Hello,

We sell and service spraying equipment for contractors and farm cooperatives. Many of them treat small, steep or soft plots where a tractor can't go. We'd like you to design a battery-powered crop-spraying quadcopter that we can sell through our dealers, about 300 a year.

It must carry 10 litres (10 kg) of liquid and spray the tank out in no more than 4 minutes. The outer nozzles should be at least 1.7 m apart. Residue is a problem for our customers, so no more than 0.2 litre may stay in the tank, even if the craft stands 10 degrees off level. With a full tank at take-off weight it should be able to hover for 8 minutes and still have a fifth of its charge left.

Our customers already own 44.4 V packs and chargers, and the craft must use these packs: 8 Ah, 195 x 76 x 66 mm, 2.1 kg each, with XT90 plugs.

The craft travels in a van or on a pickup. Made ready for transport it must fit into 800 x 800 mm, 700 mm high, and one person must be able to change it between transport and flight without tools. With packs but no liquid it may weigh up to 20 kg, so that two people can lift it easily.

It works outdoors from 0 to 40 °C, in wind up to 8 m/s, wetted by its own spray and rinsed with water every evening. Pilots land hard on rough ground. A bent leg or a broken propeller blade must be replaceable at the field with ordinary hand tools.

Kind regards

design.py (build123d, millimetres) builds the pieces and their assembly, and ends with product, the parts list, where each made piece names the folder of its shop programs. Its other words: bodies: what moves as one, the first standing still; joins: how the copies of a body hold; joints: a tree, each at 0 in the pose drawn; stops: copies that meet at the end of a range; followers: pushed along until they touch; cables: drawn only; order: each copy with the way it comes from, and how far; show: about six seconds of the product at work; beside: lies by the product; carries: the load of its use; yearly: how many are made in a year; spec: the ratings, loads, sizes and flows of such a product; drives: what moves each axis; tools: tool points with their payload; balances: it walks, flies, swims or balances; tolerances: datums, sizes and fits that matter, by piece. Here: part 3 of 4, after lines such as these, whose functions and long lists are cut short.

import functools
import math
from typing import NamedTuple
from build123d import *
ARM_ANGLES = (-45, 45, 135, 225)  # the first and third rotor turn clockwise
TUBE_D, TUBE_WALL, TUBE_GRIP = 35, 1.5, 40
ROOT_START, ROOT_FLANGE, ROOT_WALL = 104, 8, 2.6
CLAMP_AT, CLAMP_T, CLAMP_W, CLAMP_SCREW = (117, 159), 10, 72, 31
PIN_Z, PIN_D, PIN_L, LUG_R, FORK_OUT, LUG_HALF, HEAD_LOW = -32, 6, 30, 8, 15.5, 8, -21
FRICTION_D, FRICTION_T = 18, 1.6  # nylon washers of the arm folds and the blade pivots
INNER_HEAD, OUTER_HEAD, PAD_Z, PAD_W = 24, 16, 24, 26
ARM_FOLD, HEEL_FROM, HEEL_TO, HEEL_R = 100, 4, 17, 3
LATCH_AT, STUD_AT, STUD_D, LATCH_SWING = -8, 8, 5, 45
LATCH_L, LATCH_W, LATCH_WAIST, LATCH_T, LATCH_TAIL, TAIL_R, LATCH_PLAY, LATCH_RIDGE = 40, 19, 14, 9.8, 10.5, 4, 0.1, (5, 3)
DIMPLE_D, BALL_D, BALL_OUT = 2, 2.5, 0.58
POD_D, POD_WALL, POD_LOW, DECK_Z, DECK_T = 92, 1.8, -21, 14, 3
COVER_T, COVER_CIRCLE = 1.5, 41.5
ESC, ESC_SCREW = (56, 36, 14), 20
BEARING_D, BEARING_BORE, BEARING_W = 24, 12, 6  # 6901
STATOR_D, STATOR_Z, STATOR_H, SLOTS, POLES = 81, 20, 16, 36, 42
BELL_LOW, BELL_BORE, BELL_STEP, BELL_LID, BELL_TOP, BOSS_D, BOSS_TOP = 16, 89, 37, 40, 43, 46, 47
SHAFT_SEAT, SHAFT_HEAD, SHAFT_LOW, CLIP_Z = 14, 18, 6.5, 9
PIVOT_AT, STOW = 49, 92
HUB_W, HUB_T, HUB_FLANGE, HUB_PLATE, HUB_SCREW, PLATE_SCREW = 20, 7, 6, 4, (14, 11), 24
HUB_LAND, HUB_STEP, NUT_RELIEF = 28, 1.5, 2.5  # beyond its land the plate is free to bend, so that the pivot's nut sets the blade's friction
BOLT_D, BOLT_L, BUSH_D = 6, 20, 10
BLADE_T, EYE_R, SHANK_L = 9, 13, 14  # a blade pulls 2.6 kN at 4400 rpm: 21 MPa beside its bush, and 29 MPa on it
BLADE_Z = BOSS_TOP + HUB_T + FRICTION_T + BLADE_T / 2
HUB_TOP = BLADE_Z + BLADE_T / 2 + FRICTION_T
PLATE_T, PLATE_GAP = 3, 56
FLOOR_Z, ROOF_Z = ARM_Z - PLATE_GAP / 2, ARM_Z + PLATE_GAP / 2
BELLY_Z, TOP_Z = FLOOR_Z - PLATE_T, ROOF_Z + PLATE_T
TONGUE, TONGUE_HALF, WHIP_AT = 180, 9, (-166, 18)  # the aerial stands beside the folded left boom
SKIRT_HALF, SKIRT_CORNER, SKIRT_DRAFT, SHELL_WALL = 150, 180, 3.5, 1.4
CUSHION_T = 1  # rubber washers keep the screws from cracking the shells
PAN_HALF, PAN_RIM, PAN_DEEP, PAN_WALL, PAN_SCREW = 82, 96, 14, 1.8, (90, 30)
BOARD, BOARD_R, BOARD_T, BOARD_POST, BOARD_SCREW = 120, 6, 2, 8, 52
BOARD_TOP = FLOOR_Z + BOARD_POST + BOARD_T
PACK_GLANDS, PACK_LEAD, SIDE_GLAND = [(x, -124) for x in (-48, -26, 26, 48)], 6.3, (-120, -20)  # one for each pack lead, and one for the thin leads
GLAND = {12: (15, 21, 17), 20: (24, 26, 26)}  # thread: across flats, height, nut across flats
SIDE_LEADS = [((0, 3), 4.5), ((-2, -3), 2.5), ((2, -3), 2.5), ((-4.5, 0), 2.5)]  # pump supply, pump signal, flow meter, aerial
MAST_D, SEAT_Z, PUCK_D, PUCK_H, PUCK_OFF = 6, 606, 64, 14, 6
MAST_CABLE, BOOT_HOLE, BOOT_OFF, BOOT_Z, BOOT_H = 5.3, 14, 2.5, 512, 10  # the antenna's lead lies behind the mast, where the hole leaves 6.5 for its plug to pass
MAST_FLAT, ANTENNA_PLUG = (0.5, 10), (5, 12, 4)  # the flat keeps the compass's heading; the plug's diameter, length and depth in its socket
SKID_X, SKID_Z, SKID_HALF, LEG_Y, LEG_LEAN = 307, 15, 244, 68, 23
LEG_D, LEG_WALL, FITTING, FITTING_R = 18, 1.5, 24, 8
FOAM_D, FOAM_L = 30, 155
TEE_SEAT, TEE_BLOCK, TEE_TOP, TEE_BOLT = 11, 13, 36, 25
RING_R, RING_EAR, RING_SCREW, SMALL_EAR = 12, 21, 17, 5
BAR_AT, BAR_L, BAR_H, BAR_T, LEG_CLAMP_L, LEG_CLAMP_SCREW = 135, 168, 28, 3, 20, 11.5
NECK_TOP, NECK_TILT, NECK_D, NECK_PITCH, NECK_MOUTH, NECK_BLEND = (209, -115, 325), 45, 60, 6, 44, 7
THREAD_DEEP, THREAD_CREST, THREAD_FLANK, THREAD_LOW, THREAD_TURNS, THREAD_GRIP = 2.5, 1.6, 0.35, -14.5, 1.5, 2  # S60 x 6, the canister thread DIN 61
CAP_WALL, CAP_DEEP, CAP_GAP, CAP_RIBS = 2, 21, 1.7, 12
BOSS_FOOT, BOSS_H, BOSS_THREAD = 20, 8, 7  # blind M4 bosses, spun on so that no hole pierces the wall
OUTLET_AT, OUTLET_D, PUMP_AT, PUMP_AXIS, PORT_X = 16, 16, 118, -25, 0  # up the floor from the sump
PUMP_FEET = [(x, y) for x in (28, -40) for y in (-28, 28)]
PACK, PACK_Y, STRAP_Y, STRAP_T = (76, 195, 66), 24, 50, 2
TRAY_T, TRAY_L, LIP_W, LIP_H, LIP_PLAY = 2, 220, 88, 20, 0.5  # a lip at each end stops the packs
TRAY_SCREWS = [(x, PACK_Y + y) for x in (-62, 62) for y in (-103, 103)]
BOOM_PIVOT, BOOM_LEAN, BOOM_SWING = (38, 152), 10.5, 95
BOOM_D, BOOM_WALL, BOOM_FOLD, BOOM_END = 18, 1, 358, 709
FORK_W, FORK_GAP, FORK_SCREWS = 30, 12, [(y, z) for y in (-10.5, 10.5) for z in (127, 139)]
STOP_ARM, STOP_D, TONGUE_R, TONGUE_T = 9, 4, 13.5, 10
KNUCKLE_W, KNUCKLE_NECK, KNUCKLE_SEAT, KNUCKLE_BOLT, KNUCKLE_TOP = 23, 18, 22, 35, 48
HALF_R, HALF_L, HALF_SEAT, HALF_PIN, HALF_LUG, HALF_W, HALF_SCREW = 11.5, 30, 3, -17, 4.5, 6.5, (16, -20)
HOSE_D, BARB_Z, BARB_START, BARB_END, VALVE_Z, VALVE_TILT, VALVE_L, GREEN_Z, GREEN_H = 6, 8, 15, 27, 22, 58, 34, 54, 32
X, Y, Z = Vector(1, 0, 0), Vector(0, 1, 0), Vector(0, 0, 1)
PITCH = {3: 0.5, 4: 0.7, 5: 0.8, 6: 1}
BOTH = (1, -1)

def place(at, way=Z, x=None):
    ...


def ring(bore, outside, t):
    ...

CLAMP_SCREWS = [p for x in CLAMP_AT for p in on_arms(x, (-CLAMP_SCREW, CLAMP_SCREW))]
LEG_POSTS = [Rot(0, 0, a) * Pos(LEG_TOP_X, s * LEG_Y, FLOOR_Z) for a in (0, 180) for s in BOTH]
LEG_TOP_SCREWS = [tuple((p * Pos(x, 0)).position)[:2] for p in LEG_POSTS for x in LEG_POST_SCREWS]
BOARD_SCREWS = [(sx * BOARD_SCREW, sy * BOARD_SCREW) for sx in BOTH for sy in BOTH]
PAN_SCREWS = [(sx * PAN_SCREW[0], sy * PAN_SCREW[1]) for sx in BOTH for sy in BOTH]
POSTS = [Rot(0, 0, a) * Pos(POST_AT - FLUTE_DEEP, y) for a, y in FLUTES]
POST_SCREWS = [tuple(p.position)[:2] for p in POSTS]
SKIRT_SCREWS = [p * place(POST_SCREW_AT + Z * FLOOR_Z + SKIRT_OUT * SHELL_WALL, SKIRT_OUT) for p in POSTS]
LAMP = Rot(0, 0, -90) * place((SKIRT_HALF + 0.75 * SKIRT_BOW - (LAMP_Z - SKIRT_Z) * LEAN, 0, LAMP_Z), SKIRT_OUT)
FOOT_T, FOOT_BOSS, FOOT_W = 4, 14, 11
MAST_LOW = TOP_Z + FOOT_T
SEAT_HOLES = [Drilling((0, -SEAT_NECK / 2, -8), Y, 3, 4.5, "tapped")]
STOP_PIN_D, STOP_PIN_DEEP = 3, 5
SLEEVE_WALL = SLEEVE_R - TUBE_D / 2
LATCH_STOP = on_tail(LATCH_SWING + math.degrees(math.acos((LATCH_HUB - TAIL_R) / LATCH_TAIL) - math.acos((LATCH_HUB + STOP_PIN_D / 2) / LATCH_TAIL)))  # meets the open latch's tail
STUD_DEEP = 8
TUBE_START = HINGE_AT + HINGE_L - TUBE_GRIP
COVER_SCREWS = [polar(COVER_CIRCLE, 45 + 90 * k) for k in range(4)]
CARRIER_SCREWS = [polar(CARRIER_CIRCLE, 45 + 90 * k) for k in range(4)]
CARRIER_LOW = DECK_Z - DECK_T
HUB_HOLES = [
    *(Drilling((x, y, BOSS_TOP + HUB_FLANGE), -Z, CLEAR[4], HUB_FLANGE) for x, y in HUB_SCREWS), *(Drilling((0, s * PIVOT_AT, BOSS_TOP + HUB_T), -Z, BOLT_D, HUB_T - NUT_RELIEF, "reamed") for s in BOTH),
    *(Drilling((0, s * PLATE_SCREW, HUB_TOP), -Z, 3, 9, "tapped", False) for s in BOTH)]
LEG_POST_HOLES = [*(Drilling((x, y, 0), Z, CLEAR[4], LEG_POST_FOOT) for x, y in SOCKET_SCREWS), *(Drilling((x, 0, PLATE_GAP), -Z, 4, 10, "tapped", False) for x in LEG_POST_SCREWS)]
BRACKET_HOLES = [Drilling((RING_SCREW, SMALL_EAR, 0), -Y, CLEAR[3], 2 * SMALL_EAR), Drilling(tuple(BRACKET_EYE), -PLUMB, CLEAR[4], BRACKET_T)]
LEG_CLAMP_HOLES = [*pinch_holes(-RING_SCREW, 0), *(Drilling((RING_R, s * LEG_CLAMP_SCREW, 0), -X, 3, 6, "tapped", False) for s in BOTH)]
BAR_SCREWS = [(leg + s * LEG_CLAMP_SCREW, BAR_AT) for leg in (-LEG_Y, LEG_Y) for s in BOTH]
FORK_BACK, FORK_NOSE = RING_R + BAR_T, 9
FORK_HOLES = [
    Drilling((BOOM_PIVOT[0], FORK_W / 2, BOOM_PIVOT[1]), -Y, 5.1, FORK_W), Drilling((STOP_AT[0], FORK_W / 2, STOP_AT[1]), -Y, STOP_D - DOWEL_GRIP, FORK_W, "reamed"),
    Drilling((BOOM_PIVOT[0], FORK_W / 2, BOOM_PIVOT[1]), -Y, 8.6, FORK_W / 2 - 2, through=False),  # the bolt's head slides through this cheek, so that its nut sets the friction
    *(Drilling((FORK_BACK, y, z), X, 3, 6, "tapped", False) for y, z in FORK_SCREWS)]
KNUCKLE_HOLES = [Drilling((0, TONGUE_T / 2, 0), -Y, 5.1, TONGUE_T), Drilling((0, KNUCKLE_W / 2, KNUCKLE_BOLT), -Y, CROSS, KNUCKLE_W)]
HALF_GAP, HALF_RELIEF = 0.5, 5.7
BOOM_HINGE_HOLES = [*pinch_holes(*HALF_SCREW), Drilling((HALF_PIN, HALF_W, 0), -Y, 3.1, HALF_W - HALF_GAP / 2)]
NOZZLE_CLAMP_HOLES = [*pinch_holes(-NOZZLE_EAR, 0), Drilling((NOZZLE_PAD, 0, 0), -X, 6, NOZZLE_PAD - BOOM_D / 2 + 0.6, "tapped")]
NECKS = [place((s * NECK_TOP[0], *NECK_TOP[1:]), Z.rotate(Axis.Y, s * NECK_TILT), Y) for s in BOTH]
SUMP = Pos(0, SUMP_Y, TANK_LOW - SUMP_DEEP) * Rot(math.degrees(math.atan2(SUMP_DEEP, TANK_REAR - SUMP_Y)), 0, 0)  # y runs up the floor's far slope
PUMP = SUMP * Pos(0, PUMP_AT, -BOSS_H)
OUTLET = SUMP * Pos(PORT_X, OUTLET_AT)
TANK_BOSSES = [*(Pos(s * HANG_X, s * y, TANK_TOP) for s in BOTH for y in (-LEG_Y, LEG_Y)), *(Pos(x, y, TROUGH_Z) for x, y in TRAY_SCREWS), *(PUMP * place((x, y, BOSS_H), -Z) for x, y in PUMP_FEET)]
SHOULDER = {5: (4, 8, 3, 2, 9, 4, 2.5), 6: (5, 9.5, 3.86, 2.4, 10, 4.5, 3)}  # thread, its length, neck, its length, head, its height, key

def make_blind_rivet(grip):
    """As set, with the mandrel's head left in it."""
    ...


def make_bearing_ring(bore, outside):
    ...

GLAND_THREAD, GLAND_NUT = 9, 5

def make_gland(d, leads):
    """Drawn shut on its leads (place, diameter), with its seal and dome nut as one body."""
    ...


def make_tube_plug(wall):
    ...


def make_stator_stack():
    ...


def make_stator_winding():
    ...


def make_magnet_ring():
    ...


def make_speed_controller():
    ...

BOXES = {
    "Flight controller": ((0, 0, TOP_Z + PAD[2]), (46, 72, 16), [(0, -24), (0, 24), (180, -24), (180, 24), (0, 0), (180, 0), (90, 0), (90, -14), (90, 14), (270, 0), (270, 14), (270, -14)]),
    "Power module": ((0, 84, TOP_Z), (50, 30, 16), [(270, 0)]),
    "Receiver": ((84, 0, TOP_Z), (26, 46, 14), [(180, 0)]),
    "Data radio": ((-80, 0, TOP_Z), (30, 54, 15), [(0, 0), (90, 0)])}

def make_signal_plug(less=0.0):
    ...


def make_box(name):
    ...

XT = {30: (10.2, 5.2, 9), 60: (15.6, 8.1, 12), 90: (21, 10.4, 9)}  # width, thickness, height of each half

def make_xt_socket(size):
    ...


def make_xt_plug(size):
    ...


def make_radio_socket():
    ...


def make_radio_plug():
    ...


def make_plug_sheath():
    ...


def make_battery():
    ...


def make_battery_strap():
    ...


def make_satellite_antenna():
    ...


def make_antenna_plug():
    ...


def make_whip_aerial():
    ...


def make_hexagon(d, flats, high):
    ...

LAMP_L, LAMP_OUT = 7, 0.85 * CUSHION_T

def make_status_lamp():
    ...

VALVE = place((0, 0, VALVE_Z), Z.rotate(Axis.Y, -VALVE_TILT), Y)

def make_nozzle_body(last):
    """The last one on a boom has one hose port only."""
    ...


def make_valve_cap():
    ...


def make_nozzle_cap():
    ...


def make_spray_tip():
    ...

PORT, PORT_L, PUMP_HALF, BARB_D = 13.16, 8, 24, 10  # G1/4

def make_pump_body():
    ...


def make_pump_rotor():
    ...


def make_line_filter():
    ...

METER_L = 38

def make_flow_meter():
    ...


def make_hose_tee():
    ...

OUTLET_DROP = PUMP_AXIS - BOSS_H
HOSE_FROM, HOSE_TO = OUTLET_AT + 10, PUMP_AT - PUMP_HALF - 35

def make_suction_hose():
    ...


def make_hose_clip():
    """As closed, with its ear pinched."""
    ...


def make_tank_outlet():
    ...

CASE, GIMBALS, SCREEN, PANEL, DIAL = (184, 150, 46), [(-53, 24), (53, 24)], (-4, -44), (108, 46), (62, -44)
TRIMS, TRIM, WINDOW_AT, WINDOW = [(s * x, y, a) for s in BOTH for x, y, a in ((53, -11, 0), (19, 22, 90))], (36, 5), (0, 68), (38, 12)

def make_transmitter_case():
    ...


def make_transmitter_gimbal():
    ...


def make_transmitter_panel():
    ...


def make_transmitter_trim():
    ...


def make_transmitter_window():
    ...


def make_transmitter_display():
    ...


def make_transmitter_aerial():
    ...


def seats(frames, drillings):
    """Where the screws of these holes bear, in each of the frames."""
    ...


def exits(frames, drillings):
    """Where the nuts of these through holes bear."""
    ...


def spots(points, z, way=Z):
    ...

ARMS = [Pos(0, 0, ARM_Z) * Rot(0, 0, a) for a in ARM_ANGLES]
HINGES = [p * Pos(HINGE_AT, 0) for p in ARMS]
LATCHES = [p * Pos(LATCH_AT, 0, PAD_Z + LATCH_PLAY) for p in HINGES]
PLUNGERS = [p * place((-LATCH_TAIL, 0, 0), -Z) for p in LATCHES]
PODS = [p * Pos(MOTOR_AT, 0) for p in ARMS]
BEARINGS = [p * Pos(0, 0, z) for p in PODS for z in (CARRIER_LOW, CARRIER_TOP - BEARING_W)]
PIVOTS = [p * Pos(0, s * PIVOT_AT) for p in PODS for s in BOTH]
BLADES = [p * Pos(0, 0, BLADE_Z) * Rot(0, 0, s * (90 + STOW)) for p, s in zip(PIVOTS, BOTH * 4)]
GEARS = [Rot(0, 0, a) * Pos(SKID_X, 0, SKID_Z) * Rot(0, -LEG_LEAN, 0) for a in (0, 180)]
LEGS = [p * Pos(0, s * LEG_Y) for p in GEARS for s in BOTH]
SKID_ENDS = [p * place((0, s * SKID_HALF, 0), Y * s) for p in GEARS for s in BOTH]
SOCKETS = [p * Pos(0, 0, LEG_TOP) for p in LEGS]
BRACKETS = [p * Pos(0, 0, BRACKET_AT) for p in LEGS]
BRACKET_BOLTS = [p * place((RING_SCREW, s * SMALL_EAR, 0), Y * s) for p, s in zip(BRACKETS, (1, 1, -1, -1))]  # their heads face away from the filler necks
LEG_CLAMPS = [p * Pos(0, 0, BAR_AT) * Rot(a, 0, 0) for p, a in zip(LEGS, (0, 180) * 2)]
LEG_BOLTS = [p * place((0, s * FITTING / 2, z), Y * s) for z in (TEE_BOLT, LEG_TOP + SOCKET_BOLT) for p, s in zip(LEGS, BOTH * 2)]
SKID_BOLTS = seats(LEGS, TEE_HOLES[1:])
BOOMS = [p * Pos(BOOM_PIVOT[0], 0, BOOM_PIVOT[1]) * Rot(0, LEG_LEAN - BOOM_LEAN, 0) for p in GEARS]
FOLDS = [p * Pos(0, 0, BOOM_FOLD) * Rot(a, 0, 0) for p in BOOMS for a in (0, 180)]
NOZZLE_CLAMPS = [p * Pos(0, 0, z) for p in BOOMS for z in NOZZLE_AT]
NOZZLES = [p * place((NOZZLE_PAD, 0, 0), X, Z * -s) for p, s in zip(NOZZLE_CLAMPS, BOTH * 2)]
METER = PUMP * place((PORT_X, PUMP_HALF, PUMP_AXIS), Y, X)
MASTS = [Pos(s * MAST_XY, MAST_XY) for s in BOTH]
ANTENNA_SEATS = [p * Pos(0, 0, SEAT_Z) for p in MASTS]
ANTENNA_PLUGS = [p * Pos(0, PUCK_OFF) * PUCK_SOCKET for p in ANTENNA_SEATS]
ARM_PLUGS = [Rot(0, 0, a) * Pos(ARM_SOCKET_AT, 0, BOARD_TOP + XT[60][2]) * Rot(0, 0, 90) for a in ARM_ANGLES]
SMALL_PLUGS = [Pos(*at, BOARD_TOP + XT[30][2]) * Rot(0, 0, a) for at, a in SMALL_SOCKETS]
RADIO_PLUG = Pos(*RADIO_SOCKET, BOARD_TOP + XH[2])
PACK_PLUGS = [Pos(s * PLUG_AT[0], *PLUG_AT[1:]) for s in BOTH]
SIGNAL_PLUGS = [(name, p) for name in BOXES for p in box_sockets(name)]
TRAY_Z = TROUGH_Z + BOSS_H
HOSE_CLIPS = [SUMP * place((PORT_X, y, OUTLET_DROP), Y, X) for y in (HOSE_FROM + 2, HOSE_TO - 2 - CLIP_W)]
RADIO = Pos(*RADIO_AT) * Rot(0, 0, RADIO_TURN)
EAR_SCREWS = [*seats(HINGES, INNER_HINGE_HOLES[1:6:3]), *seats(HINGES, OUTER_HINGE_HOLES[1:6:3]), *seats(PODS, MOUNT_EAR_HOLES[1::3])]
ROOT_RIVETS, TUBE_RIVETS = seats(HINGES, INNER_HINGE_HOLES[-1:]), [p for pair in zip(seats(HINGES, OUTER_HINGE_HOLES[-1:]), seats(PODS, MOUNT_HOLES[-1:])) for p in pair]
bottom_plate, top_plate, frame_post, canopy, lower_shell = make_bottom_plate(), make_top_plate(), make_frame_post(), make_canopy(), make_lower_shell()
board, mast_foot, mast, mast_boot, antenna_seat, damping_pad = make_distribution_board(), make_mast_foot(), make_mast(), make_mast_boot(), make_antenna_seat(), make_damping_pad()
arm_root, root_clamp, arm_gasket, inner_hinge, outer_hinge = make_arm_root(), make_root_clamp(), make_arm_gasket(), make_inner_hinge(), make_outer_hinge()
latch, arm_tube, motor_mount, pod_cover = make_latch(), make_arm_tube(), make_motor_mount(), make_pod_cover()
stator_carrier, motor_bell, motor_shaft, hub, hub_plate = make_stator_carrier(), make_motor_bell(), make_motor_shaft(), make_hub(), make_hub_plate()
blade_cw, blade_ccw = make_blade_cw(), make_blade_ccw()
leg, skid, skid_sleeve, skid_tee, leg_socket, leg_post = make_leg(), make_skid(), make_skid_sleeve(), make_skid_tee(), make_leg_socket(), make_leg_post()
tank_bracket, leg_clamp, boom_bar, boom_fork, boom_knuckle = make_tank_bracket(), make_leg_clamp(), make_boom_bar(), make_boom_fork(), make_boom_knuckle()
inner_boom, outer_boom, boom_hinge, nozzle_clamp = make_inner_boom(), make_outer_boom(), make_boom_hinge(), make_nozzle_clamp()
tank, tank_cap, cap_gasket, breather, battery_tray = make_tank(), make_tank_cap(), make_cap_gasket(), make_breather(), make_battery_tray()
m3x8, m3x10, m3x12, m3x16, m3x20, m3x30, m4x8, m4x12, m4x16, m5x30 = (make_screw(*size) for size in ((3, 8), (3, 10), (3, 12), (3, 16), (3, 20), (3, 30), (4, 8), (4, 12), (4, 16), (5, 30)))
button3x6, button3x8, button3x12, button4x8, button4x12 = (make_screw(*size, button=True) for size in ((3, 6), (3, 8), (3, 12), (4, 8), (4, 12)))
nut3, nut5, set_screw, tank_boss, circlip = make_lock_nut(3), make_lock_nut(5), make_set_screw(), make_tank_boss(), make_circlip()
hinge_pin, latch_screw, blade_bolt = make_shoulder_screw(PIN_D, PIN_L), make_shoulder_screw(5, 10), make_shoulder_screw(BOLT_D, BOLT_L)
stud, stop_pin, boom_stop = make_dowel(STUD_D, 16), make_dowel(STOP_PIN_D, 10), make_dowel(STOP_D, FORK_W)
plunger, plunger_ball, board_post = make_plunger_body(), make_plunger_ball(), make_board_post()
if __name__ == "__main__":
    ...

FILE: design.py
    pack_gland, side_gland = make_gland(12, [((0, 0), PACK_LEAD)]), make_gland(20, [((x, -y), d) for (x, y), d in SIDE_LEADS])
    pack_gland_nut, side_gland_nut = (make_hexagon(d, GLAND[d][2], GLAND_NUT) for d in GLAND)
    inner_ring, outer_ring, shim = make_bearing_ring(BEARING_BORE, 15.8), make_bearing_ring(15.9, BEARING_D), ring(BEARING_BORE + 0.1, 18, 1)
    friction_washer, root_washer, fold_washer = ring(6.4, FRICTION_D, FRICTION_T), ring(5.3, 10, 1), ring(3.2, 7, HALF_GAP)
    cushion, lamp_seal = ring(3.2, 6.5, CUSHION_T), ring(6, 8, CUSHION_T)
    blade_bush, tube_rivet, root_rivet = ring(BOLT_D + 0.02, BUSH_D, BLADE_T), make_blind_rivet(SLEEVE_WALL + TUBE_WALL), make_blind_rivet(SLEEVE_WALL + ROOT_WALL)
    skid_plug, boom_plug = make_tube_plug(LEG_WALL), make_tube_plug(BOOM_WALL)
    stator_stack, stator_winding, magnet_ring, speed_controller = make_stator_stack(), make_stator_winding(), make_magnet_ring(), make_speed_controller()
    flight_controller, power_module, receiver, data_radio = (make_box(name) for name in BOXES)
    signal_plug, sheath, battery, strap = make_signal_plug(), make_plug_sheath(), make_battery(), make_battery_strap()
    socket30, socket60, socket90 = (make_xt_socket(size) for size in XT)
    plug30, plug60, plug90 = (make_xt_plug(size) for size in XT)
    radio_socket, radio_plug = make_radio_socket(), make_radio_plug()
    antenna, antenna_plug, whip, lamp = make_satellite_antenna(), make_antenna_plug(), make_whip_aerial(), make_status_lamp()
    whip_nut, lamp_nut = make_hexagon(6.35, 8, 2.5), make_hexagon(6, 10, 3)
    nozzle_body, end_nozzle_body, valve_cap, nozzle_cap, spray_tip = make_nozzle_body(False), make_nozzle_body(True), make_valve_cap(), make_nozzle_cap(), make_spray_tip()
    pump_body, pump_rotor, line_filter, flow_meter, hose_tee = make_pump_body(), make_pump_rotor(), make_line_filter(), make_flow_meter(), make_hose_tee()
    tank_outlet, suction_hose, hose_clip = make_tank_outlet(), make_suction_hose(), make_hose_clip()
    radio_case, gimbal, radio_panel, radio_display, radio_aerial = make_transmitter_case(), make_transmitter_gimbal(), make_transmitter_panel(), make_transmitter_display(), make_transmitter_aerial()
    radio_trim, radio_window = make_transmitter_trim(), make_transmitter_window()

    assembly = Compound(children=[
        Pos(0, 0, BELLY_Z) * bottom_plate,  # Bottom plate-1
        Pos(0, 0, ROOF_Z) * top_plate,  # Top plate-1
        *[Pos(0, 0, FLOOR_Z) * p * frame_post for p in POSTS],  # Frame post
        *[p * button3x8 for p in spots(POST_SCREWS, BELLY_Z, -Z) + spots(POST_SCREWS, TOP_Z)],  # Post screw
        Pos(0, 0, 0) * canopy,  # Canopy-1
        *[p * cushion for p in SKIRT_SCREWS],  # Canopy washer
        *[p * Pos(0, 0, CUSHION_T) * button3x8 for p in SKIRT_SCREWS],  # Canopy screw
        LAMP * lamp_seal,  # Lamp seal-1
        LAMP * Pos(0, 0, LAMP_OUT) * lamp,  # Status lamp-1
        LAMP * place((0, 0, -SHELL_WALL), -Z) * lamp_nut,  # Lamp nut-1
        Pos(0, 0, BELLY_Z) * Rot(180, 0, 0) * lower_shell,  # Lower shell-1
        *[p * cushion for p in spots(PAN_SCREWS, BELLY_Z - PAN_WALL, -Z)],  # Shell washer
        *[p * button3x12 for p in spots(PAN_SCREWS, BELLY_Z - PAN_WALL - CUSHION_T, -Z)],  # Shell screw
        *[p * nut3 for p in spots(PAN_SCREWS, FLOOR_Z)],  # Shell nut
        *[Pos(*at, BELLY_Z) * Rot(180, 0, 0) * pack_gland for at in PACK_GLANDS],  # Pack gland
        *[Pos(*at, FLOOR_Z) * pack_gland_nut for at in PACK_GLANDS],  # Pack gland nut
        Pos(*SIDE_GLAND, BELLY_Z) * Rot(180, 0, 0) * side_gland,  # Side gland-1
        Pos(*SIDE_GLAND, FLOOR_Z) * side_gland_nut,  # Side gland nut-1
        *[p * board_post for p in spots(BOARD_SCREWS, FLOOR_Z)],  # Board post
        *[p * button3x6 for p in spots(BOARD_SCREWS, BELLY_Z, -Z) + spots(BOARD_SCREWS, BOARD_TOP)],  # Board screw
        Pos(0, 0, BOARD_TOP - BOARD_T) * board,  # Distribution board-1
        *[p * socket60 for p in ARM_PLUGS],  # Arm socket
        *[p * plug60 for p in ARM_PLUGS],  # Arm plug
        *[p * socket30 for p in SMALL_PLUGS],  # Supply socket
        *[p * plug30 for p in SMALL_PLUGS],  # Supply plug
        RADIO_PLUG * radio_socket,  # Radio socket-1
        RADIO_PLUG * radio_plug,  # Radio plug-1
        Pos(0, 0, TOP_Z) * damping_pad,  # Damping pad-1
        Pos(BOXES["Flight controller"][0]) * flight_controller,  # Flight controller-1
        Pos(BOXES["Power module"][0]) * power_module,  # Power module-1
        Pos(BOXES["Receiver"][0]) * receiver,  # Receiver-1
        Pos(BOXES["Data radio"][0]) * data_radio,  # Data radio-1
        *[p * signal_plug for _, p in SIGNAL_PLUGS],  # Signal plug
        *[p * Pos(0, 0, TOP_Z) * Rot(0, 0, a) * mast_foot for p, a in zip(MASTS, ARM_ANGLES[1:3])],  # Mast foot
        *[p * Pos(0, 0, MAST_LOW) * mast for p in MASTS],  # Mast
        *[p * Pos(0, 0, BOOT_Z) * mast_boot for p in MASTS],  # Mast boot
        *[p * antenna_seat for p in ANTENNA_SEATS],  # Antenna seat
        *[p * place((0, MAST_FLAT[0] - MAST_D / 2 - 4, SEAT_HOLES[0].at[2]), -Y) * set_screw for p in ANTENNA_SEATS],  # Seat screw
        *[p * Pos(0, PUCK_OFF) * antenna for p in ANTENNA_SEATS],  # Satellite antenna
        *[p * antenna_plug for p in ANTENNA_PLUGS],  # Antenna plug
        Pos(*WHIP_AT, FLOOR_Z) * whip,  # Whip aerial-1
        place((*WHIP_AT, BELLY_Z), -Z) * whip_nut,  # Aerial nut-1

        *[p * arm_root for p in ARMS],  # Arm root
        *[p * Pos(x, 0) * root_clamp for p in ARMS for x in CLAMP_AT],  # Root clamp
        *[p * button4x12 for p in spots(CLAMP_SCREWS, BELLY_Z, -Z)],  # Lower clamp screw
        *[Pos(x, y, TOP_Z + FOOT_T * (2 <= i < 6)) * button4x12 for i, (x, y) in enumerate(CLAMP_SCREWS)],  # Upper clamp screw
        *[p * Pos(CLAMP_AT[1] + CLAMP_T / 2, 0) * arm_gasket for p in ARMS],  # Arm gasket
        *[p * inner_hinge for p in HINGES],  # Inner hinge
        *[p * outer_hinge for p in HINGES],  # Outer hinge
        *[p * m3x12 for p in EAR_SCREWS],  # Sleeve screw
        *[p * root_rivet for p in ROOT_RIVETS],  # Root rivet
        *[p * tube_rivet for p in TUBE_RIVETS],  # Tube rivet
        *[p * place((0, s * LUG_HALF, PIN_Z), Y * s) * friction_washer for p in HINGES for s in BOTH],  # Hinge washer
        *[p * place((0, FORK_OUT - PIN_L, PIN_Z), Y) * hinge_pin for p in HINGES],  # Hinge pin
        *[p * place((0, -FORK_OUT, PIN_Z), -Y) * nut5 for p in HINGES],  # Hinge nut
        *[p * latch for p in LATCHES],  # Latch
        *[p * Pos(0, 0, -LATCH_PLAY) * latch_screw for p in LATCHES],  # Latch screw
        *[p * plunger for p in PLUNGERS],  # Plunger
        *[p * plunger_ball for p in PLUNGERS],  # Plunger ball
        *[p * Pos(STUD_AT, 0, PAD_Z - STUD_DEEP) * stud for p in HINGES],  # Latch stud
        *[p * Pos(*LATCH_STOP, PAD_Z - STOP_PIN_DEEP + 0.5) * stop_pin for p in HINGES],  # Latch stop
        *[p * place((TUBE_START, 0, 0), X, Z) * arm_tube for p in ARMS],  # Arm tube

        *[p * motor_mount for p in PODS],  # Motor mount
        *[p * Pos(0, 0, POD_LOW - COVER_T) * pod_cover for p in PODS],  # Pod cover
        *[p * q * button3x8 for p in PODS for q in spots(COVER_SCREWS, POD_LOW - COVER_T, -Z)],  # Cover screw
        *[p * Pos(0, 0, POD_LOW) * speed_controller for p in PODS],  # Speed controller
        *[p * place((s * ESC_SCREW, 0, POD_LOW - COVER_T), -Z) * button3x6 for p in PODS for s in BOTH],  # Controller screw
        *[p * stator_carrier for p in PODS],  # Stator carrier
        *[p * q * m4x8 for p in PODS for q in spots(CARRIER_SCREWS, CARRIER_LOW, -Z)],  # Motor screw
        *[p * stator_stack for p in PODS],  # Stator stack
        *[p * stator_winding for p in PODS],  # Stator winding
        *[p * outer_ring for p in BEARINGS],  # Bearing outer ring
        *[p * inner_ring for p in BEARINGS],  # Bearing inner ring
        *[p * motor_bell for p in PODS],  # Motor bell
        *[p * magnet_ring for p in PODS],  # Magnet ring
        *[p * motor_shaft for p in PODS],  # Motor shaft
        *[p * Pos(0, 0, CLIP_Z + 1) * shim for p in PODS],  # Support washer
        *[p * Pos(0, 0, CLIP_Z) * circlip for p in PODS],  # Circlip
        *[p * hub for p in PODS],  # Hub
        *[p * m4x12 for p in seats(PODS, HUB_HOLES[:4])],  # Hub screw
        *[p * Pos(0, 0, HUB_TOP) * hub_plate for p in PODS],  # Hub plate
        *[p * Pos(0, s * PLATE_SCREW, HUB_TOP + HUB_PLATE) * m3x10 for p in PODS for s in BOTH],  # Hub plate screw
        *[p * blade_cw for p in BLADES[0:2] + BLADES[4:6]],  # Clockwise blade
        *[p * blade_ccw for p in BLADES[2:4] + BLADES[6:8]],  # Anticlockwise blade
        *[p * Pos(0, 0, -BLADE_T / 2) * blade_bush for p in BLADES],  # Blade bush
        *[p * Pos(0, 0, z) * friction_washer for p in PIVOTS for z in (BOSS_TOP + HUB_T, HUB_TOP - FRICTION_T)],  # Blade washer
        *[p * Pos(0, 0, HUB_TOP + HUB_PLATE - BOLT_L) * blade_bolt for p in PIVOTS],  # Blade bolt
        *[p * place((0, 0, BOSS_TOP + NUT_RELIEF), -Z) * nut5 for p in PIVOTS],  # Blade nut

        *[p * place((0, -SKID_HALF, 0), Y, X) * skid for p in GEARS],  # Skid
        *[p * Pos(0, 0, -FOAM_L) * skid_sleeve for p in SKID_ENDS],  # Skid sleeve
        *[p * skid_plug for p in SKID_ENDS],  # Skid plug
        *[p * skid_tee for p in LEGS],  # Skid tee
        *[p * Pos(0, 0, TEE_SEAT) * leg for p in LEGS],  # Leg
        *[p * leg_socket for p in SOCKETS],  # Leg socket
        *[p * m3x30 for p in SKID_BOLTS + LEG_BOLTS],  # Cross bolt
        *[p * place((0, 0, -FITTING), -Z) * nut3 for p in SKID_BOLTS + LEG_BOLTS],  # Cross nut
        *[p * leg_post for p in LEG_POSTS],  # Leg post
        *[p * m4x16 for p in exits(LEG_POSTS, LEG_POST_HOLES[:3])],  # Leg screw
        *[p * button4x12 for p in spots(LEG_TOP_SCREWS, TOP_Z)],  # Leg post screw
        *[p * tank_bracket for p in BRACKETS],  # Tank bracket
        *[p * m3x16 for p in BRACKET_BOLTS],  # Bracket bolt
        *[p * place((0, 0, -2 * SMALL_EAR), -Z) * nut3 for p in BRACKET_BOLTS],  # Bracket nut
        *[p * m4x12 for p in seats(BRACKETS, BRACKET_HOLES[1:])],  # Tank screw
        *[p * leg_clamp for p in LEG_CLAMPS],  # Leg clamp
        *[p * m3x10 for p in seats(LEG_CLAMPS, LEG_CLAMP_HOLES[:1])],  # Leg clamp screw

        *[p * place((RING_R, 0, BAR_AT), X, Y) * boom_bar for p in GEARS],  # Boom bar
        *[p * place((FORK_BACK, y, z), X) * m3x8 for p in GEARS for y, z in BAR_SCREWS],  # Bar screw
        *[p * boom_fork for p in GEARS],  # Boom fork
        *[p * place((RING_R, y, z), -X) * m3x8 for p in GEARS for y, z in FORK_SCREWS],  # Fork screw
        *[p * Pos(0, 0, -FORK_W) * boom_stop for p in seats(GEARS, FORK_HOLES[1:2])],  # Boom stop
        *[p * place((0, FORK_GAP / 2, 0), Y) * m5x30 for p in BOOMS],  # Boom bolt
        *[p * nut5 for p in exits(GEARS, FORK_HOLES[:1])],  # Boom nut
        *[p * place((0, s * TONGUE_T / 2, 0), Y * s) * root_washer for p in BOOMS for s in BOTH],  # Boom washer
        *[p * boom_knuckle for p in BOOMS],  # Boom knuckle
        *[p * m3x30 for p in seats(BOOMS, KNUCKLE_HOLES[1:])],  # Knuckle bolt
        *[p * nut3 for p in exits(BOOMS, KNUCKLE_HOLES[1:])],  # Knuckle nut
        *[p * Pos(0, 0, KNUCKLE_SEAT) * inner_boom for p in BOOMS],  # Inner boom
        *[p * boom_hinge for p in FOLDS],  # Boom hinge
        *[p * m3x10 for p in seats(FOLDS, BOOM_HINGE_HOLES[:1])],  # Boom hinge screw
        *[p * m3x20 for p in seats(FOLDS[::2], BOOM_HINGE_HOLES[2:])],  # Fold bolt
        *[p * place((HALF_PIN, -HALF_W, 0), -Y) * nut3 for p in FOLDS[::2]],  # Fold nut
        *[p * place((HALF_PIN, -HALF_GAP / 2, 0), Y) * fold_washer for p in FOLDS[::2]],  # Fold washer
        *[p * Pos(0, 0, BOOM_FOLD + HALF_SEAT) * outer_boom for p in BOOMS],  # Outer boom
        *[p * Pos(0, 0, BOOM_END) * boom_plug for p in BOOMS],  # Boom plug
        *[p * nozzle_clamp for p in NOZZLE_CLAMPS],  # Nozzle clamp
        *[p * m3x10 for p in seats(NOZZLE_CLAMPS, NOZZLE_CLAMP_HOLES[:1])],  # Nozzle clamp screw
        *[p * nozzle_body for p in NOZZLES[::2]],  # Nozzle body
        *[p * end_nozzle_body for p in NOZZLES[1::2]],  # End nozzle body
        *[p * VALVE * Pos(0, 0, VALVE_L) * valve_cap for p in NOZZLES],  # Valve cap
        *[p * Pos(0, 0, GREEN_Z) * nozzle_cap for p in NOZZLES],  # Nozzle cap
        *[p * Pos(0, 0, GREEN_Z) * spray_tip for p in NOZZLES],  # Spray tip

        Pos(0, 0, 0) * tank,  # Tank-1
        *[p * tank_boss for p in TANK_BOSSES],  # Tank boss
        *[p * Pos(0, 0, CAP_GAP) * tank_cap for p in NECKS],  # Tank cap
        *[p * cap_gasket for p in NECKS],  # Cap gasket
        *[p * Pos(0, 0, CAP_GAP) * breather for p in NECKS],  # Breather
        OUTLET * tank_outlet,  # Tank outlet-1
        SUMP * place((PORT_X, HOSE_FROM, OUTLET_DROP), Y) * suction_hose,  # Suction hose-1
        *[p * hose_clip for p in HOSE_CLIPS],  # Hose clip
        PUMP * place((PORT_X, -PUMP_HALF, PUMP_AXIS), -Y) * line_filter,  # Line filter-1
        PUMP * pump_body,  # Pump body-1
        PUMP * Pos(0, 0, PUMP_AXIS) * pump_rotor,  # Pump rotor-1
        *[PUMP * p * button4x8 for p in spots(PUMP_FEET, -3, -Z)],  # Pump screw
        METER * flow_meter,  # Flow meter-1
        METER * Pos(0, 0, METER_L) * hose_tee,  # Hose tee-1
        Pos(0, 0, TRAY_Z) * battery_tray,  # Battery tray-1
        *[p * button4x8 for p in spots(TRAY_SCREWS, TRAY_Z + TRAY_T)],  # Tray screw
        *[Pos(s * PACK[0] / 2, PACK_Y, TRAY_Z + TRAY_T) * battery for s in BOTH],  # Battery pack
        *[Pos(0, PACK_Y + s * STRAP_Y, TRAY_Z) * strap for s in BOTH],  # Battery strap
        *[p * Pos(0, 0, XT[90][2]) * sheath for p in PACK_PLUGS],  # Plug sheath
        *[p * plug90 for p in PACK_PLUGS],  # Pack plug
        *[p * socket90 for p in PACK_PLUGS],  # Pack socket

        RADIO * radio_case,  # Transmitter case-1
        *[RADIO * Pos(x, y, CASE[2]) * gimbal for x, y in GIMBALS],  # Transmitter gimbal
        RADIO * Pos(*SCREEN, CASE[2]) * radio_panel,  # Transmitter panel-1
        RADIO * Pos(*SCREEN, CASE[2]) * radio_display,  # Transmitter display-1
        *[RADIO * Pos(x, y, CASE[2]) * Rot(0, 0, a) * radio_trim for x, y, a in TRIMS],  # Transmitter trim
        RADIO * Pos(*WINDOW_AT, CASE[2]) * radio_window,  # Transmitter window-1
        RADIO * radio_aerial,  # Transmitter aerial-1
    ])


# ================================================================ The product

def made(name, material, finish):
    return {name: {"folder": name.lower().replace(" ", "_"), "material": material, "finish": finish}}


def bought(name, material, finish, grams, **more):
    return {"bought": name, "material": material, "finish": finish, "grams": grams, **more}


def thread(male, d, start, end, pitch=None):
    return {"male": male, "d": d, "pitch": pitch or PITCH[d], "from": list(start), "to": list(end)}


def shoulder_screw(name, d, grams):
    m, length, _, neck = SHOULDER[d][:4]
    return bought(name, "stainless steel", "stainless steel", grams, threads=[thread(True, m, (0, 0, -neck), (0, 0, -length))])


def each(name, k=0, count=1):
    """The k-th batch of count copies."""
    return [f"{name}-{k * count + i + 1}" for i in range(count)]


def kit(k, **counts):
    return [copy for name, count in counts.items() for copy in each(name.replace("_", " "), k, count)]


def point(frame, at=(0, 0, 0)):
    return [round(v, 3) for v in (frame * Pos(at)).position]


def heading(frame, way=Z):
    return [round(v, 5) for v in ((frame * Pos(way)).position - frame.position).normalized()]


def put(copies, way=Z, travel=40, frame=Pos()):
    return {"put": [copies] if isinstance(copies, str) else copies, "from": heading(frame, way), "travel": travel}


def group(name, first, *steps):
    return {"group": name, "steps": [{"put": [first] if isinstance(first, str) else first}, *steps]}


def hinge(name, on, moves, frame, at, way, **more):
    return {"name": name, "type": "hinge", "on": on, "moves": moves, "at": point(frame, at), "axis": heading(frame, way), **more}


ALLOY, HARD_ALLOY, SHEET_ALLOY, CASTING, LAMINATE, NYLON = "aluminium 6061-T6", "aluminium 7075-T6", "aluminium 5052-H32", "aluminium A380", "phenolic laminate", "PA6-GF30"
BLACK, CARBON, ANODISED, RED, WHITE, YELLOW = "black plastic", "#232426 plastic", "black anodised", "#c8161d plastic", "#eeeef0 plastic", "#e9a820 plastic"
STATOR, PUMP_UNIT = "wound stator 81 x 16, 36 slots, for a 100 rpm/V brushless motor 44.4 V 2500 W", "brushless motor 48 V 60 W with driver and diaphragm pump head, 3.5 L/min, 5 bar"
NOZZLE, TRANSMITTER = "spray nozzle with anti-drip valve, 110 degree fan 02, M6 stud, for 6 mm hose", "radio transmitter 2.4 GHz, 14 channels"
PLUNGER, PACK_PLUG = "ball plunger M4 x 9, slot, stainless, heavy spring, 12 to 22 N", "XT90-S anti-spark plug pair, 90 A, with sheath"
CAP = "canister cap DIN 61, S60 x 6, with gasket and a vent membrane that passes air both ways"
G14 = 1.337  # pitch of G1/4
TANK_BAR = 0.03  # both caps are vented, so the tank bears only the liquid's head, at 2 g

# Screws in tapped metal go in with threadlocker; the ISO 10511 nuts lock by their nylon rings.
STANDARD = {
    "ISO7380 M3x6": ["Board screw", "Controller screw"], "ISO7380 M3x8": ["Post screw", "Canopy screw", "Cover screw"], "ISO7380 M3x12": ["Shell screw"],
    "ISO7380 M4x12": ["Lower clamp screw", "Upper clamp screw", "Leg post screw"], "ISO7380 M4x8": ["Pump screw", "Tray screw"], "ISO4762 M3x8": ["Bar screw", "Fork screw"],
    "ISO4762 M3x10": ["Hub plate screw", "Leg clamp screw", "Boom hinge screw", "Nozzle clamp screw"], "ISO4762 M3x12": ["Sleeve screw"],
    "ISO4762 M3x16": ["Bracket bolt"], "ISO4762 M3x20": ["Fold bolt"], "ISO4762 M3x30": ["Cross bolt", "Knuckle bolt"], "ISO4762 M4x8": ["Motor screw"], "ISO4762 M4x12": ["Hub screw", "Tank screw"],
    "ISO4762 M4x16": ["Leg screw"], "ISO4762 M5x30": ["Boom bolt"], "ISO4026 M3x4": ["Seat screw"], "ISO10511 M3": ["Shell nut", "Bracket nut", "Cross nut", "Knuckle nut", "Fold nut"],
    "ISO7040 M5": ["Hinge nut", "Blade nut", "Boom nut"], "ISO4035 M6x0.75": ["Lamp nut"],
    "NYLON M3": ["Fold washer"], "NYLON M5": ["Boom washer"], "BEARING 6901": ["Bearing outer ring", "Bearing inner ring"]}

PIECES = {
    **{k: v for name in ("Frame post", "Mast foot", "Antenna seat", "Root clamp", "Inner hinge", "Outer hinge", "Latch", "Arm tube", "Motor mount", "Pod cover", "Stator carrier",
                         "Motor bell", "Hub", "Hub plate", "Skid", "Skid tee", "Leg", "Leg socket", "Leg post", "Tank bracket", "Leg clamp", "Boom bar", "Boom fork", "Boom knuckle", "Inner boom",
                         "Outer boom", "Boom hinge", "Nozzle clamp") for k, v in made(name, ALLOY, ANODISED).items()},
    **made("Bottom plate", LAMINATE, BLACK), **made("Top plate", LAMINATE, BLACK), **made("Battery tray", SHEET_ALLOY, ANODISED),
    **made("Canopy", "ABS", RED), **made("Lower shell", "ABS", RED), **made("Distribution board", "FR4", "green"), **made("Motor shaft", "stainless steel 303", "stainless steel"),
    **made("Arm root", CASTING, "#232426 paint"), **made("Clockwise blade", NYLON, CARBON), **made("Anticlockwise blade", NYLON, CARBON),
    **made("Damping pad", "foam", "grey foam"), **made("Skid sleeve", "foam", "#2c2c2e foam"), **made("Arm gasket", "rubber EPDM", "black rubber"),
    **made("Mast", HARD_ALLOY, ANODISED), **made("Mast boot", "rubber EPDM", "black rubber"), **made("Tank", "HDPE", WHITE),
    **{name: {"bought": size, **({"finish": "stainless steel"} if size.startswith("ISO") else {})} for size, names in STANDARD.items() for name in names},
    **{name: bought(f"hardened dowel pin {size}, stainless, ISO 8734", "hardened stainless steel", "stainless steel", grams)
       for name, size, grams in (("Latch stud", "5 m6 x 16", 2.4), ("Latch stop", "3 m6 x 10", 0.55), ("Boom stop", "4 m6 x 30", 2.9))},
    "Hinge pin": shoulder_screw("shoulder screw 6 x 30, M5, ISO 7379, stainless", PIN_D, 10.4),
    "Blade bolt": shoulder_screw("shoulder screw 6 x 20, M5, ISO 7379, stainless", BOLT_D, 8.2),
    "Latch screw": shoulder_screw("shoulder screw 5 x 10, M4, stainless", 5, 4),
    "Plunger": bought(PLUNGER, "stainless steel", "stainless steel", 0.67, threads=[thread(True, 4, (0, 0, -9), (0, 0, 0))]),
    "Plunger ball": bought(PLUNGER, "hardened steel", "hardened steel", 0.064),
    "Circlip": bought("shaft circlip DIN 471 12 x 1, groove 11.5 x 1.1, stainless", "stainless spring steel", "stainless steel", 0.5, flexible=True),
    "Support washer": bought("shim ring 12 x 18 x 1, stainless, DIN 988", "stainless steel", "stainless steel", 1.1),
    "Blade bush": bought("knurled brass bush for moulding in, 6 x 10 x 9", "brass", "brass", 3.8),
    **{name: bought("blind rivet 4 x 10, dome head, stainless, ISO 15983, grip 4.5 to 6.5", "stainless steel", "stainless steel", 1.5, set=True) for name in ("Tube rivet", "Root rivet")},
    **{name: bought("plastic washer M6, 6.4 x 18 x 1.6, large, nylon", "nylon", BLACK, 0.4) for name in ("Blade washer", "Hinge washer")},
    **{name: bought("rubber washer 3.2 x 6.5 x 1", "rubber", "black rubber", 0.03) for name in ("Canopy washer", "Shell washer")},
    "Lamp seal": bought("rubber washer 6 x 8 x 1", "rubber", "black rubber", 0.03),
    "Tank boss": bought("spin-weld boss 20 x 8, polyethylene, with a blind brass nut M4", "HDPE", WHITE, 3, threads=[thread(False, 4, (0, 0, BOSS_H), (0, 0, BOSS_H - BOSS_THREAD))]),
    "Board post": bought("hexagon standoff M3 x 8, female-female, 5.5 across flats, brass", "brass", "brass", 1.41, threads=[thread(False, 3, (0, 0, z), (0, 0, BOARD_POST / 2)) for z in (0, BOARD_POST)]),
    **{k: v for name, d, takes, grams in (("Pack gland", 12, "for a cable of 3.5 to 7", 4), ("Side gland", 20, "with a slit seal for four cables", 10)) for k, v in (
        (name, bought(f"cable gland M{d} x 1.5, nylon, IP68, {takes}", "nylon", BLACK, grams, threads=[thread(True, d, (0, 0, -GLAND_THREAD), (0, 0, 0), 1.5)])),
        (f"{name} nut", bought(f"gland lock nut M{d} x 1.5, nylon", "nylon", BLACK, grams / 4, threads=[thread(False, d, (0, 0, 0), (0, 0, GLAND_NUT), 1.5)])))},
    "Skid plug": bought("rubber end plug for tube dia. 18 x 1.5", "rubber", "black rubber", 1.8),
    "Boom plug": bought("rubber end plug for tube dia. 18 x 1", "rubber", "black rubber", 1.8),
    "Stator stack": bought(STATOR, "electrical steel", "dark grey paint", 230),
    "Stator winding": bought(STATOR, "copper", "copper", 115),
    "Magnet ring": bought("rotor ring 89 x 18, steel, with 42 neodymium magnets", "steel", "nickel", 115),
    "Speed controller": bought("brushless speed controller 12S 50 V 80 A, potted, with a current limit and bullet sockets for the motor", "aluminium", BLACK, 70, threads=[thread(False, 3, (s * ESC_SCREW, 0, 0), (s * ESC_SCREW, 0, 6)) for s in BOTH]),
    "Flight controller": bought("crop sprayer flight controller 5 V 3 W, with gyroscopes, accelerometers, barometer and satellite fence", "aluminium", "dark grey paint", 65),
    "Power module": bought("power module 50 V to 5 V 3 A, with voltage sensing and a fixed supply lead", "aluminium", "dark grey paint", 35),
    "Receiver": bought("radio receiver 2.4 GHz 5 V 0.3 W, serial bus", "ABS", BLACK, 12),
    "Data radio": bought("data radio 915 MHz 5 V 2 W, with aerial lead", "aluminium", "dark grey paint", 28),
    "Signal plug": bought("keyed signal plug, 4 poles", "nylon", "white plastic", 0.3),
    "Satellite antenna": bought("satellite receiver with compass 5 V 0.3 W, adhesive base, with a sealed socket", "ABS", WHITE, 35),
    "Antenna plug": bought("sealed round plug 5 mm, 4 poles, keyed", "TPE", BLACK, 0.5),
    "Whip aerial": bought("whip aerial 915 MHz on an SMA bulkhead socket", "TPE", BLACK, 18, threads=[thread(True, 6.35, (0, 0, -PLATE_T - 8), (0, 0, 0), 0.706)]),
    "Aerial nut": bought("SMA nut 1/4-36", "brass", "gold", 0.5, threads=[thread(False, 6.35, (0, 0, 0), (0, 0, 2.5), 0.706)]),
    "Status lamp": bought("three-colour status lamp 5 V 0.3 W, M6 x 0.75", "PC", "#c9c9cc plastic", 2, threads=[thread(True, 6, (0, 0, -LAMP_L), (0, 0, 0), 0.75)]),
    "Arm socket": bought("XT60 board socket, 60 A", "nylon", YELLOW, 3.5), "Arm plug": bought("XT60 plug, 60 A", "nylon", YELLOW, 3.5),
    "Supply socket": bought("XT30 board socket, 30 A", "nylon", YELLOW, 1), "Supply plug": bought("XT30 plug, 30 A", "nylon", YELLOW, 1),
    "Radio socket": bought("JST XH board socket, 2 poles, 3 A", "nylon", "white plastic", 0.2), "Radio plug": bought("JST XH plug, 2 poles, 3 A", "nylon", "white plastic", 0.2),
    "Plug sheath": bought(PACK_PLUG, "nylon", BLACK, 3), "Pack plug": bought(PACK_PLUG, "nylon", YELLOW, 7), "Pack socket": bought(PACK_PLUG, "nylon", YELLOW, 7),
    "Battery pack": bought("lithium-polymer pack 12S 44.4 V 8 Ah 20C, with protection and thermistor", "lithium-polymer", "#2a2c30 plastic", 2100),
    "Battery strap": bought("hook-and-loop strap 20 x 600, with a cinch buckle and a rubber face", "fabric", "black fabric", 16),
    "Pump body": bought(PUMP_UNIT, "PP", BLACK, 300, threads=[thread(False, PORT, (PORT_X, s * PUMP_HALF, PUMP_AXIS), (PORT_X, s * (PUMP_HALF - PORT_L - 1), PUMP_AXIS), G14) for s in BOTH]),
    "Pump rotor": bought(PUMP_UNIT, "steel", "steel", 90),
    "Line filter": bought("line filter 50 mesh, G1/4 to 10 mm barb", "PP", "#35508a plastic", 18, threads=[thread(True, PORT, (0, 0, -PORT_L), (0, 0, 0), G14)]),
    "Flow meter": bought("turbine flow meter 0.3 to 6 L/min, 5 V, G1/4", "acetal", BLACK, 30, threads=[thread(True, PORT, (0, 0, -PORT_L), (0, 0, 0), G14), thread(False, PORT, (0, 0, METER_L - PORT_L - 1), (0, 0, METER_L), G14)]),
    "Hose tee": bought("push-in tee, G1/4 to two 6 mm hoses", "acetal", BLACK, 16, threads=[thread(True, PORT, (0, 0, -PORT_L), (0, 0, 0), G14)]),
    "Tank outlet": bought("spin-weld outlet with strainer and 10 mm barb", "HDPE", WHITE, 8),
    "Tank cap": bought(CAP, "PP", WHITE, 17), "Cap gasket": bought(CAP, "rubber EPDM", "black rubber", 3), "Breather": bought(CAP, "PP", WHITE, 0.1),
    "Hose clip": bought("ear clip 14 x 7, stainless", "stainless steel", "stainless steel", 1.8),
    "Suction hose": bought("silicone hose 9.5 x 14", "silicone", "#e4e4de rubber", 4.5),
    **{name: bought(NOZZLE, "PP", BLACK, 26, threads=[thread(True, 6, (0, 0, -6), (0, 0, 0))]) for name in ("Nozzle body", "End nozzle body")}, "Valve cap": bought(NOZZLE, "PP", BLACK, 7),
    "Nozzle cap": bought(NOZZLE, "PP", "#128a55 plastic", 9), "Spray tip": bought(NOZZLE, "stainless steel", "stainless steel", 4),
    "Transmitter case": bought(TRANSMITTER, "ABS", "#b4b2ae paint", 600), "Transmitter gimbal": bought(TRANSMITTER, "ABS", BLACK, 35), "Transmitter panel": bought(TRANSMITTER, "ABS", BLACK, 15),
    "Transmitter display": bought(TRANSMITTER, "glass", "#8d9a90 plastic", 10), "Transmitter aerial": bought(TRANSMITTER, "ABS", BLACK, 10),
    "Transmitter trim": bought(TRANSMITTER, "ABS", BLACK, 1), "Transmitter window": bought(TRANSMITTER, "ABS", BLACK, 2)}

BODIES, JOINS, JOINTS, STOPS, FOLLOWERS, DRIVES = {"frame": ["Bottom plate-1"]}, [], [], [], [], []
BLADE_NAMES = [f"{hand} blade-{n + i}" for n in (1, 3) for hand in ("Clockwise", "Anticlockwise") for i in (0, 1)]
ARM_NUMBERS, SIDES = range(1, 5), ("right", "left")
HAND_SET = kit(0, Transmitter_case=1, Transmitter_gimbal=2, Transmitter_panel=1, Transmitter_display=1, Transmitter_trim=4, Transmitter_window=1, Transmitter_aerial=1)

for k, n in enumerate(ARM_NUMBERS):
    arm, rotor = f"arm {n}", f"rotor {n}"
    BODIES[arm] = [*kit(k, Outer_hinge=1, Latch_stud=1, Arm_tube=1, Motor_mount=1, Pod_cover=1, Cover_screw=4, Speed_controller=1, Controller_screw=2, Stator_carrier=1, Motor_screw=4,
                        Stator_stack=1, Stator_winding=1, Bearing_outer_ring=2, Tube_rivet=2), *each("Sleeve screw", 4 + k, 2), *each("Sleeve screw", 4 + k, 4)]
    BODIES[f"latch {n}"], BODIES[f"ball {n}"] = kit(k, Latch=1, Plunger=1), kit(k, Plunger_ball=1)
    BODIES[rotor] = kit(k, Motor_bell=1, Magnet_ring=1, Motor_shaft=1, Bearing_inner_ring=2, Support_washer=1, Circlip=1, Hub=1, Hub_screw=4, Hub_plate=1, Hub_plate_screw=2, Blade_washer=4, Blade_bolt=2, Blade_nut=2)
    JOINS += [
        *([f"Arm root-{n}", copy, "glue"] for copy in kit(k, Root_clamp=2)), [f"Arm gasket-{n}", f"Arm root-{n}", "press"],  # the gasket is stretched on
        [f"Inner hinge-{n}", f"Arm root-{n}", "glue"], [f"Outer hinge-{n}", f"Arm tube-{n}", "glue"],  # bonded, drawn shut by their screws and riveted
        [f"Root rivet-{n}", f"Arm root-{n}", "stake"], *([copy, f"Arm tube-{n}", "stake"] for copy in kit(k, Tube_rivet=2)),
        [f"Motor mount-{n}", f"Arm tube-{n}", "clamp"], [f"Latch stud-{n}", f"Outer hinge-{n}", "press"],
        [f"Latch stop-{n}", f"Inner hinge-{n}", "press"], [f"Stator stack-{n}", f"Stator carrier-{n}", "glue"], [f"Magnet ring-{n}", f"Motor bell-{n}", "glue"],
        [f"Motor shaft-{n}", f"Motor bell-{n}", "press"], [f"Circlip-{n}", f"Motor shaft-{n}", "snap"], *([copy, f"Stator carrier-{n}", "press"] for copy in kit(k, Bearing_outer_ring=2)),
        *([copy, f"Motor shaft-{n}", "press"] for copy in kit(k, Bearing_inner_ring=2)), [f"Arm socket-{n}", "Distribution board-1", "solder"],
        [f"Arm plug-{n}", f"Arm socket-{n}", "press"]]  # plugged in, and held by its sprung contacts
    JOINTS += [
        hinge(f"latch {n}", "frame", f"latch {n}", LATCHES[k], (0, 0, 0), -Z, range=[0, LATCH_SWING], holds_by=[f"Plunger ball-{n}", f"Inner hinge-{n}"]),
        {"name": f"detent {n}", "type": "slide", "on": f"latch {n}", "moves": f"ball {n}", "at": point(PLUNGERS[k]), "axis": [0, 0, 1], "range": [BALL_OUT - 0.8, BALL_OUT]},
        hinge(f"fold {n}", "frame", arm, HINGES[k], (0, 0, PIN_Z), Y, range=[0, ARM_FOLD], after={f"latch {n}": LATCH_SWING}, holds_by=[f"Latch-{n}", f"Latch stud-{n}"]),
        hinge(rotor, arm, rotor, PODS[k], (0, 0, STATOR_Z), Z * (-1) ** n)]
    STOPS += [{"joint": f"latch {n}", "at": 0, "between": [f"Latch-{n}", f"Latch stud-{n}"]}, {"joint": f"latch {n}", "at": LATCH_SWING, "between": [f"Latch-{n}", f"Latch stop-{n}"]},
              *({"joint": f"fold {n}", "at": a, "between": [f"Outer hinge-{n}", f"Inner hinge-{n}"]} for a in (0, ARM_FOLD))]
    FOLLOWERS += [{"joint": f"detent {n}", "between": [f"Plunger ball-{n}", f"Inner hinge-{n}"], "toward": -1}]
    DRIVES += [{"joint": rotor, "by": [f"Stator stack-{n}", f"Magnet ring-{n}"], "rated": 2.5, "peak": 6, "speed": 4400 * 6}]
    for i, s in enumerate(BOTH, 2 * k):
        blade = f"blade {i + 1}"
        BODIES[blade] = [BLADE_NAMES[i], f"Blade bush-{i + 1}"]
        JOINS += [[BLADE_NAMES[i], f"Blade bush-{i + 1}", "overmould"]]
        JOINTS += [hinge(blade, rotor, blade, PIVOTS[i], (0, 0, BLADE_Z), -Z * s, range=[0, 2 * STOW], holds_by=[f"Blade washer-{2 * i + 2}", BLADE_NAMES[i]])]
        STOPS += [{"joint": blade, "at": a, "between": [BLADE_NAMES[i], f"Hub-{n}"]} for a in (0, 2 * STOW)]

for k, side in enumerate(SIDES):
    n, boom, tip = k + 1, f"{side} boom", f"{side} boom tip"
    half = lambda i: kit(i, Boom_hinge=1, Boom_hinge_screw=1, Nozzle_clamp=1, Nozzle_clamp_screw=1, Valve_cap=1, Nozzle_cap=1, Spray_tip=1)
    BODIES[boom] = [*kit(k, Boom_knuckle=1, Knuckle_bolt=1, Knuckle_nut=1, Inner_boom=1, Fold_bolt=1, Fold_nut=1, Fold_washer=1, Nozzle_body=1), *half(2 * k)]
    BODIES[tip] = [*kit(k, Outer_boom=1, Boom_plug=1, End_nozzle_body=1), *half(2 * k + 1)]
    JOINS += [
        [f"Inner boom-{n}", f"Boom knuckle-{n}", "glue"], [f"Boom plug-{n}", f"Outer boom-{n}", "press"], [f"Boom stop-{n}", f"Boom fork-{n}", "press"],
        *([copy, f"{pipe} boom-{n}", "clamp"] for i, pipe in enumerate(("Inner", "Outer"), 2 * k) for copy in kit(i, Boom_hinge=1, Nozzle_clamp=1)),
        *([copy, f"Skid-{n}", "glue"] for copy in kit(k, Skid_sleeve=2)), *([copy, f"Skid-{n}", "press"] for copy in kit(k, Skid_plug=2)),
        *([copy, f"Leg-{i + 1}", "clamp"] for i in (2 * k, 2 * k + 1) for copy in kit(i, Tank_bracket=1, Leg_clamp=1)),  # legs and skids are only cross-bolted, so that a bent one is changed from below
        [f"Mast-{n}", f"Mast foot-{n}", "glue"], [f"Mast boot-{n}", f"Mast-{n}", "press"], [f"Satellite antenna-{n}", f"Antenna seat-{n}", "glue"],  # the boot is stretched on, the antenna taped
        [f"Antenna plug-{n}", f"Satellite antenna-{n}", "snap"],
        *([f"Battery strap-{n}", copy, "tie"] for copy in ("Battery tray-1", *kit(0, Battery_pack=2)))]  # closed by hook and loop
    JOINTS += [hinge(boom, "frame", boom, BOOMS[k], (0, 0, 0), Y, range=[0, BOOM_SWING], holds_by=[f"Boom washer-{2 * k + 1}", f"Boom knuckle-{n}"]),
               hinge(tip, boom, tip, FOLDS[2 * k], (HALF_PIN, 0, 0), -Y, range=[0, 180], after={boom: BOOM_SWING}, holds_by=[f"Fold washer-{n}", f"Boom hinge-{2 * n}"])]
    STOPS += [*({"joint": boom, "at": a, "between": kit(k, Boom_knuckle=1, Boom_stop=1)} for a in (0, BOOM_SWING)), *({"joint": tip, "at": a, "between": kit(k, Boom_hinge=2)} for a in (0, 180))]

for k, side in enumerate(SIDES):
    BODIES[f"{side} cap"] = kit(k, Tank_cap=1, Cap_gasket=1, Breather=1)
    JOINTS += [{**hinge(f"{side} cap", "frame", f"{side} cap", NECKS[k], (0, 0, 0), Z, range=[0, 360 * (THREAD_TURNS + 1)], holds_by=[f"Cap gasket-{k + 1}", "Tank-1"]), "type": "screw", "pitch": NECK_PITCH, "comes_out": True}]

BODIES["pump rotor"] = ["Pump rotor-1"]
JOINTS += [hinge("pump", "frame", "pump rotor", PUMP, (-50, 0, PUMP_AXIS), X)]
DRIVES += [{"joint": "pump", "by": ["Pump body-1", "Pump rotor-1"], "rated": 0.15, "peak": 0.3, "speed": 3000 * 6}]
JOINS += [
    *([copy, "Tank-1", "weld"] for copy in kit(0, Tank_boss=len(TANK_BOSSES), Tank_outlet=1)), *([copy, "Suction hose-1", "clamp"] for copy in kit(0, Hose_clip=2)),
    ["Suction hose-1", "Tank outlet-1", "press"], ["Suction hose-1", "Line filter-1", "press"],
    ["Flight controller-1", "Damping pad-1", "glue"], *([copy, "Top plate-1", "glue"] for copy in kit(0, Damping_pad=1, Power_module=1, Receiver=1, Data_radio=1)),  # mounting tape
    *([f"Signal plug-{i}", f"{name}-1", "press"] for i, (name, _) in enumerate(SIGNAL_PLUGS, 1)),  # plugged in and latched
    *(join for kind, i in (("Supply", 1), ("Supply", 2), ("Radio", 1)) for join in ([f"{kind} socket-{i}", "Distribution board-1", "solder"], [f"{kind} plug-{i}", f"{kind} socket-{i}", "press"]))]  # plugs held by their contacts


def along(name, frames, first=1, travel=30):
    """One step for each copy, which comes in along its own axis."""
    return [put(f"{name}-{i}", Z, travel, p) for i, p in enumerate(frames, first)]


def bolted(i, frame):
    return [put(f"Cross bolt-{i}", Z, 35, frame), put(f"Cross nut-{i}", -Z, 10, frame)]


def gear_steps(k):
    p, legs, bolts = GEARS[k], (2 * k, 2 * k + 1), SKID_BOLTS + LEG_BOLTS
    return [
        group(f"bar {k + 1}", f"Boom bar-{k + 1}", put(kit(k, Boom_fork=1), X, 20, p), put(kit(k, Fork_screw=4), -X, 15, p)),
        group(f"gear {k + 1}", f"Skid-{k + 1}", *(step for i in legs for step in (
            put(kit(i, Skid_tee=1), Z, 200, SKID_ENDS[i]), *bolted(i + 1, bolts[i]), put(kit(i, Skid_sleeve=1), Z, FOAM_L + 10, SKID_ENDS[i]), put(kit(i, Skid_plug=1), Z, 20, SKID_ENDS[i]),
            put(kit(i, Leg=1), Z, 35, p), *bolted(i + 5, bolts[i + 4]), put(kit(i, Leg_clamp=1), Z, 330, p))),
            put(f"@bar {k + 1}", X, 20, p), put(kit(k, Bar_screw=4), X, 15, p), *along("Leg clamp screw", seats(LEG_CLAMPS[2 * k:2 * k + 2], LEG_CLAMP_HOLES[:1]), 2 * k + 1)),
        put(f"@gear {k + 1}", -Z, 130, p), put(kit(k, Bracket_bolt=2), Y, 20), put(kit(k, Bracket_nut=2), -Y, 8), put(kit(k, Leg_socket=2), Z, 40, p), *(step for i in legs for step in bolted(i + 9, bolts[i + 8]))]


def root_steps(k):
    p, (inner, outer) = ARMS[k], kit(k, Root_clamp=2)
    return [group(f"root {k + 1}", kit(k, Arm_root=1), put(inner, X, 230, p), put(outer, X, 190, p), put(kit(k, Arm_gasket=1), X, 180, p)), put(f"@root {k + 1}", Z, 70)]


def arm_steps(k):
    n, p, (low, high) = k + 1, ARMS[k], (kit(i, Bearing_outer_ring=1, Bearing_inner_ring=1) for i in (2 * k, 2 * k + 1))
    return [
        group(f"latch {n}", kit(k, Latch=1), put(kit(k, Plunger=1, Plunger_ball=1), Z, 15)),
        group(f"hinge {n}", kit(k, Inner_hinge=1), put(kit(k, Latch_stop=1), Z, 12), put(kit(k, Outer_hinge=1), X, 40, p), put(kit(k, Latch_stud=1), Z, 15), put(kit(k, Hinge_washer=2), -Z, 30), put(kit(k, Hinge_pin=1), Y, 45, p),
              put(kit(k, Hinge_nut=1), -Y, 15, p), put(f"@latch {n}", Z, 15), put(kit(k, Latch_screw=1), Z, 25)),
        put(f"@hinge {n}", X, 50, p), put(each("Sleeve screw", k, 2), Z, 20), put(kit(k, Arm_tube=1), X, 50, p), put(each("Sleeve screw", 4 + k, 2), Z, 20),
        put([f"Root rivet-{n}", f"Tube rivet-{2 * n - 1}"], -Z, 20),
        group(f"stator {n}", kit(k, Stator_carrier=1), put(high, Z, 12), put(kit(k, Stator_stack=1, Stator_winding=1), Z, 30)),
        group(f"bell {n}", kit(k, Motor_bell=1), put(kit(k, Motor_shaft=1), Z, 50), put(kit(k, Magnet_ring=1), -Z, 40)),
        group(f"cover {n}", kit(k, Pod_cover=1), put(kit(k, Speed_controller=1), Z, 20), put(kit(k, Controller_screw=2), -Z, 12)),
        group(f"pod {n}", kit(k, Motor_mount=1), put(f"@stator {n}", Z, 20), put(kit(k, Motor_screw=4), -Z, 45),
              put(f"@bell {n}", Z, 45),  # a tube anvil rises through the empty lower seat and backs the upper bearing's inner ring
              put(low, -Z, 45),  # a flat ram presses both rings at once, with the mount clamped and the shaft's head on an anvil
              put(kit(k, Support_washer=1), -Z, 40), put(kit(k, Circlip=1), -Z, 40), put(f"@cover {n}", -Z, 25), put(kit(k, Cover_screw=4), -Z, 15)),
        put(f"@pod {n}", X, 50, p), put(each("Sleeve screw", 4 + k, 4), Z, 20), put(f"Tube rivet-{2 * n}", Z, 20)]
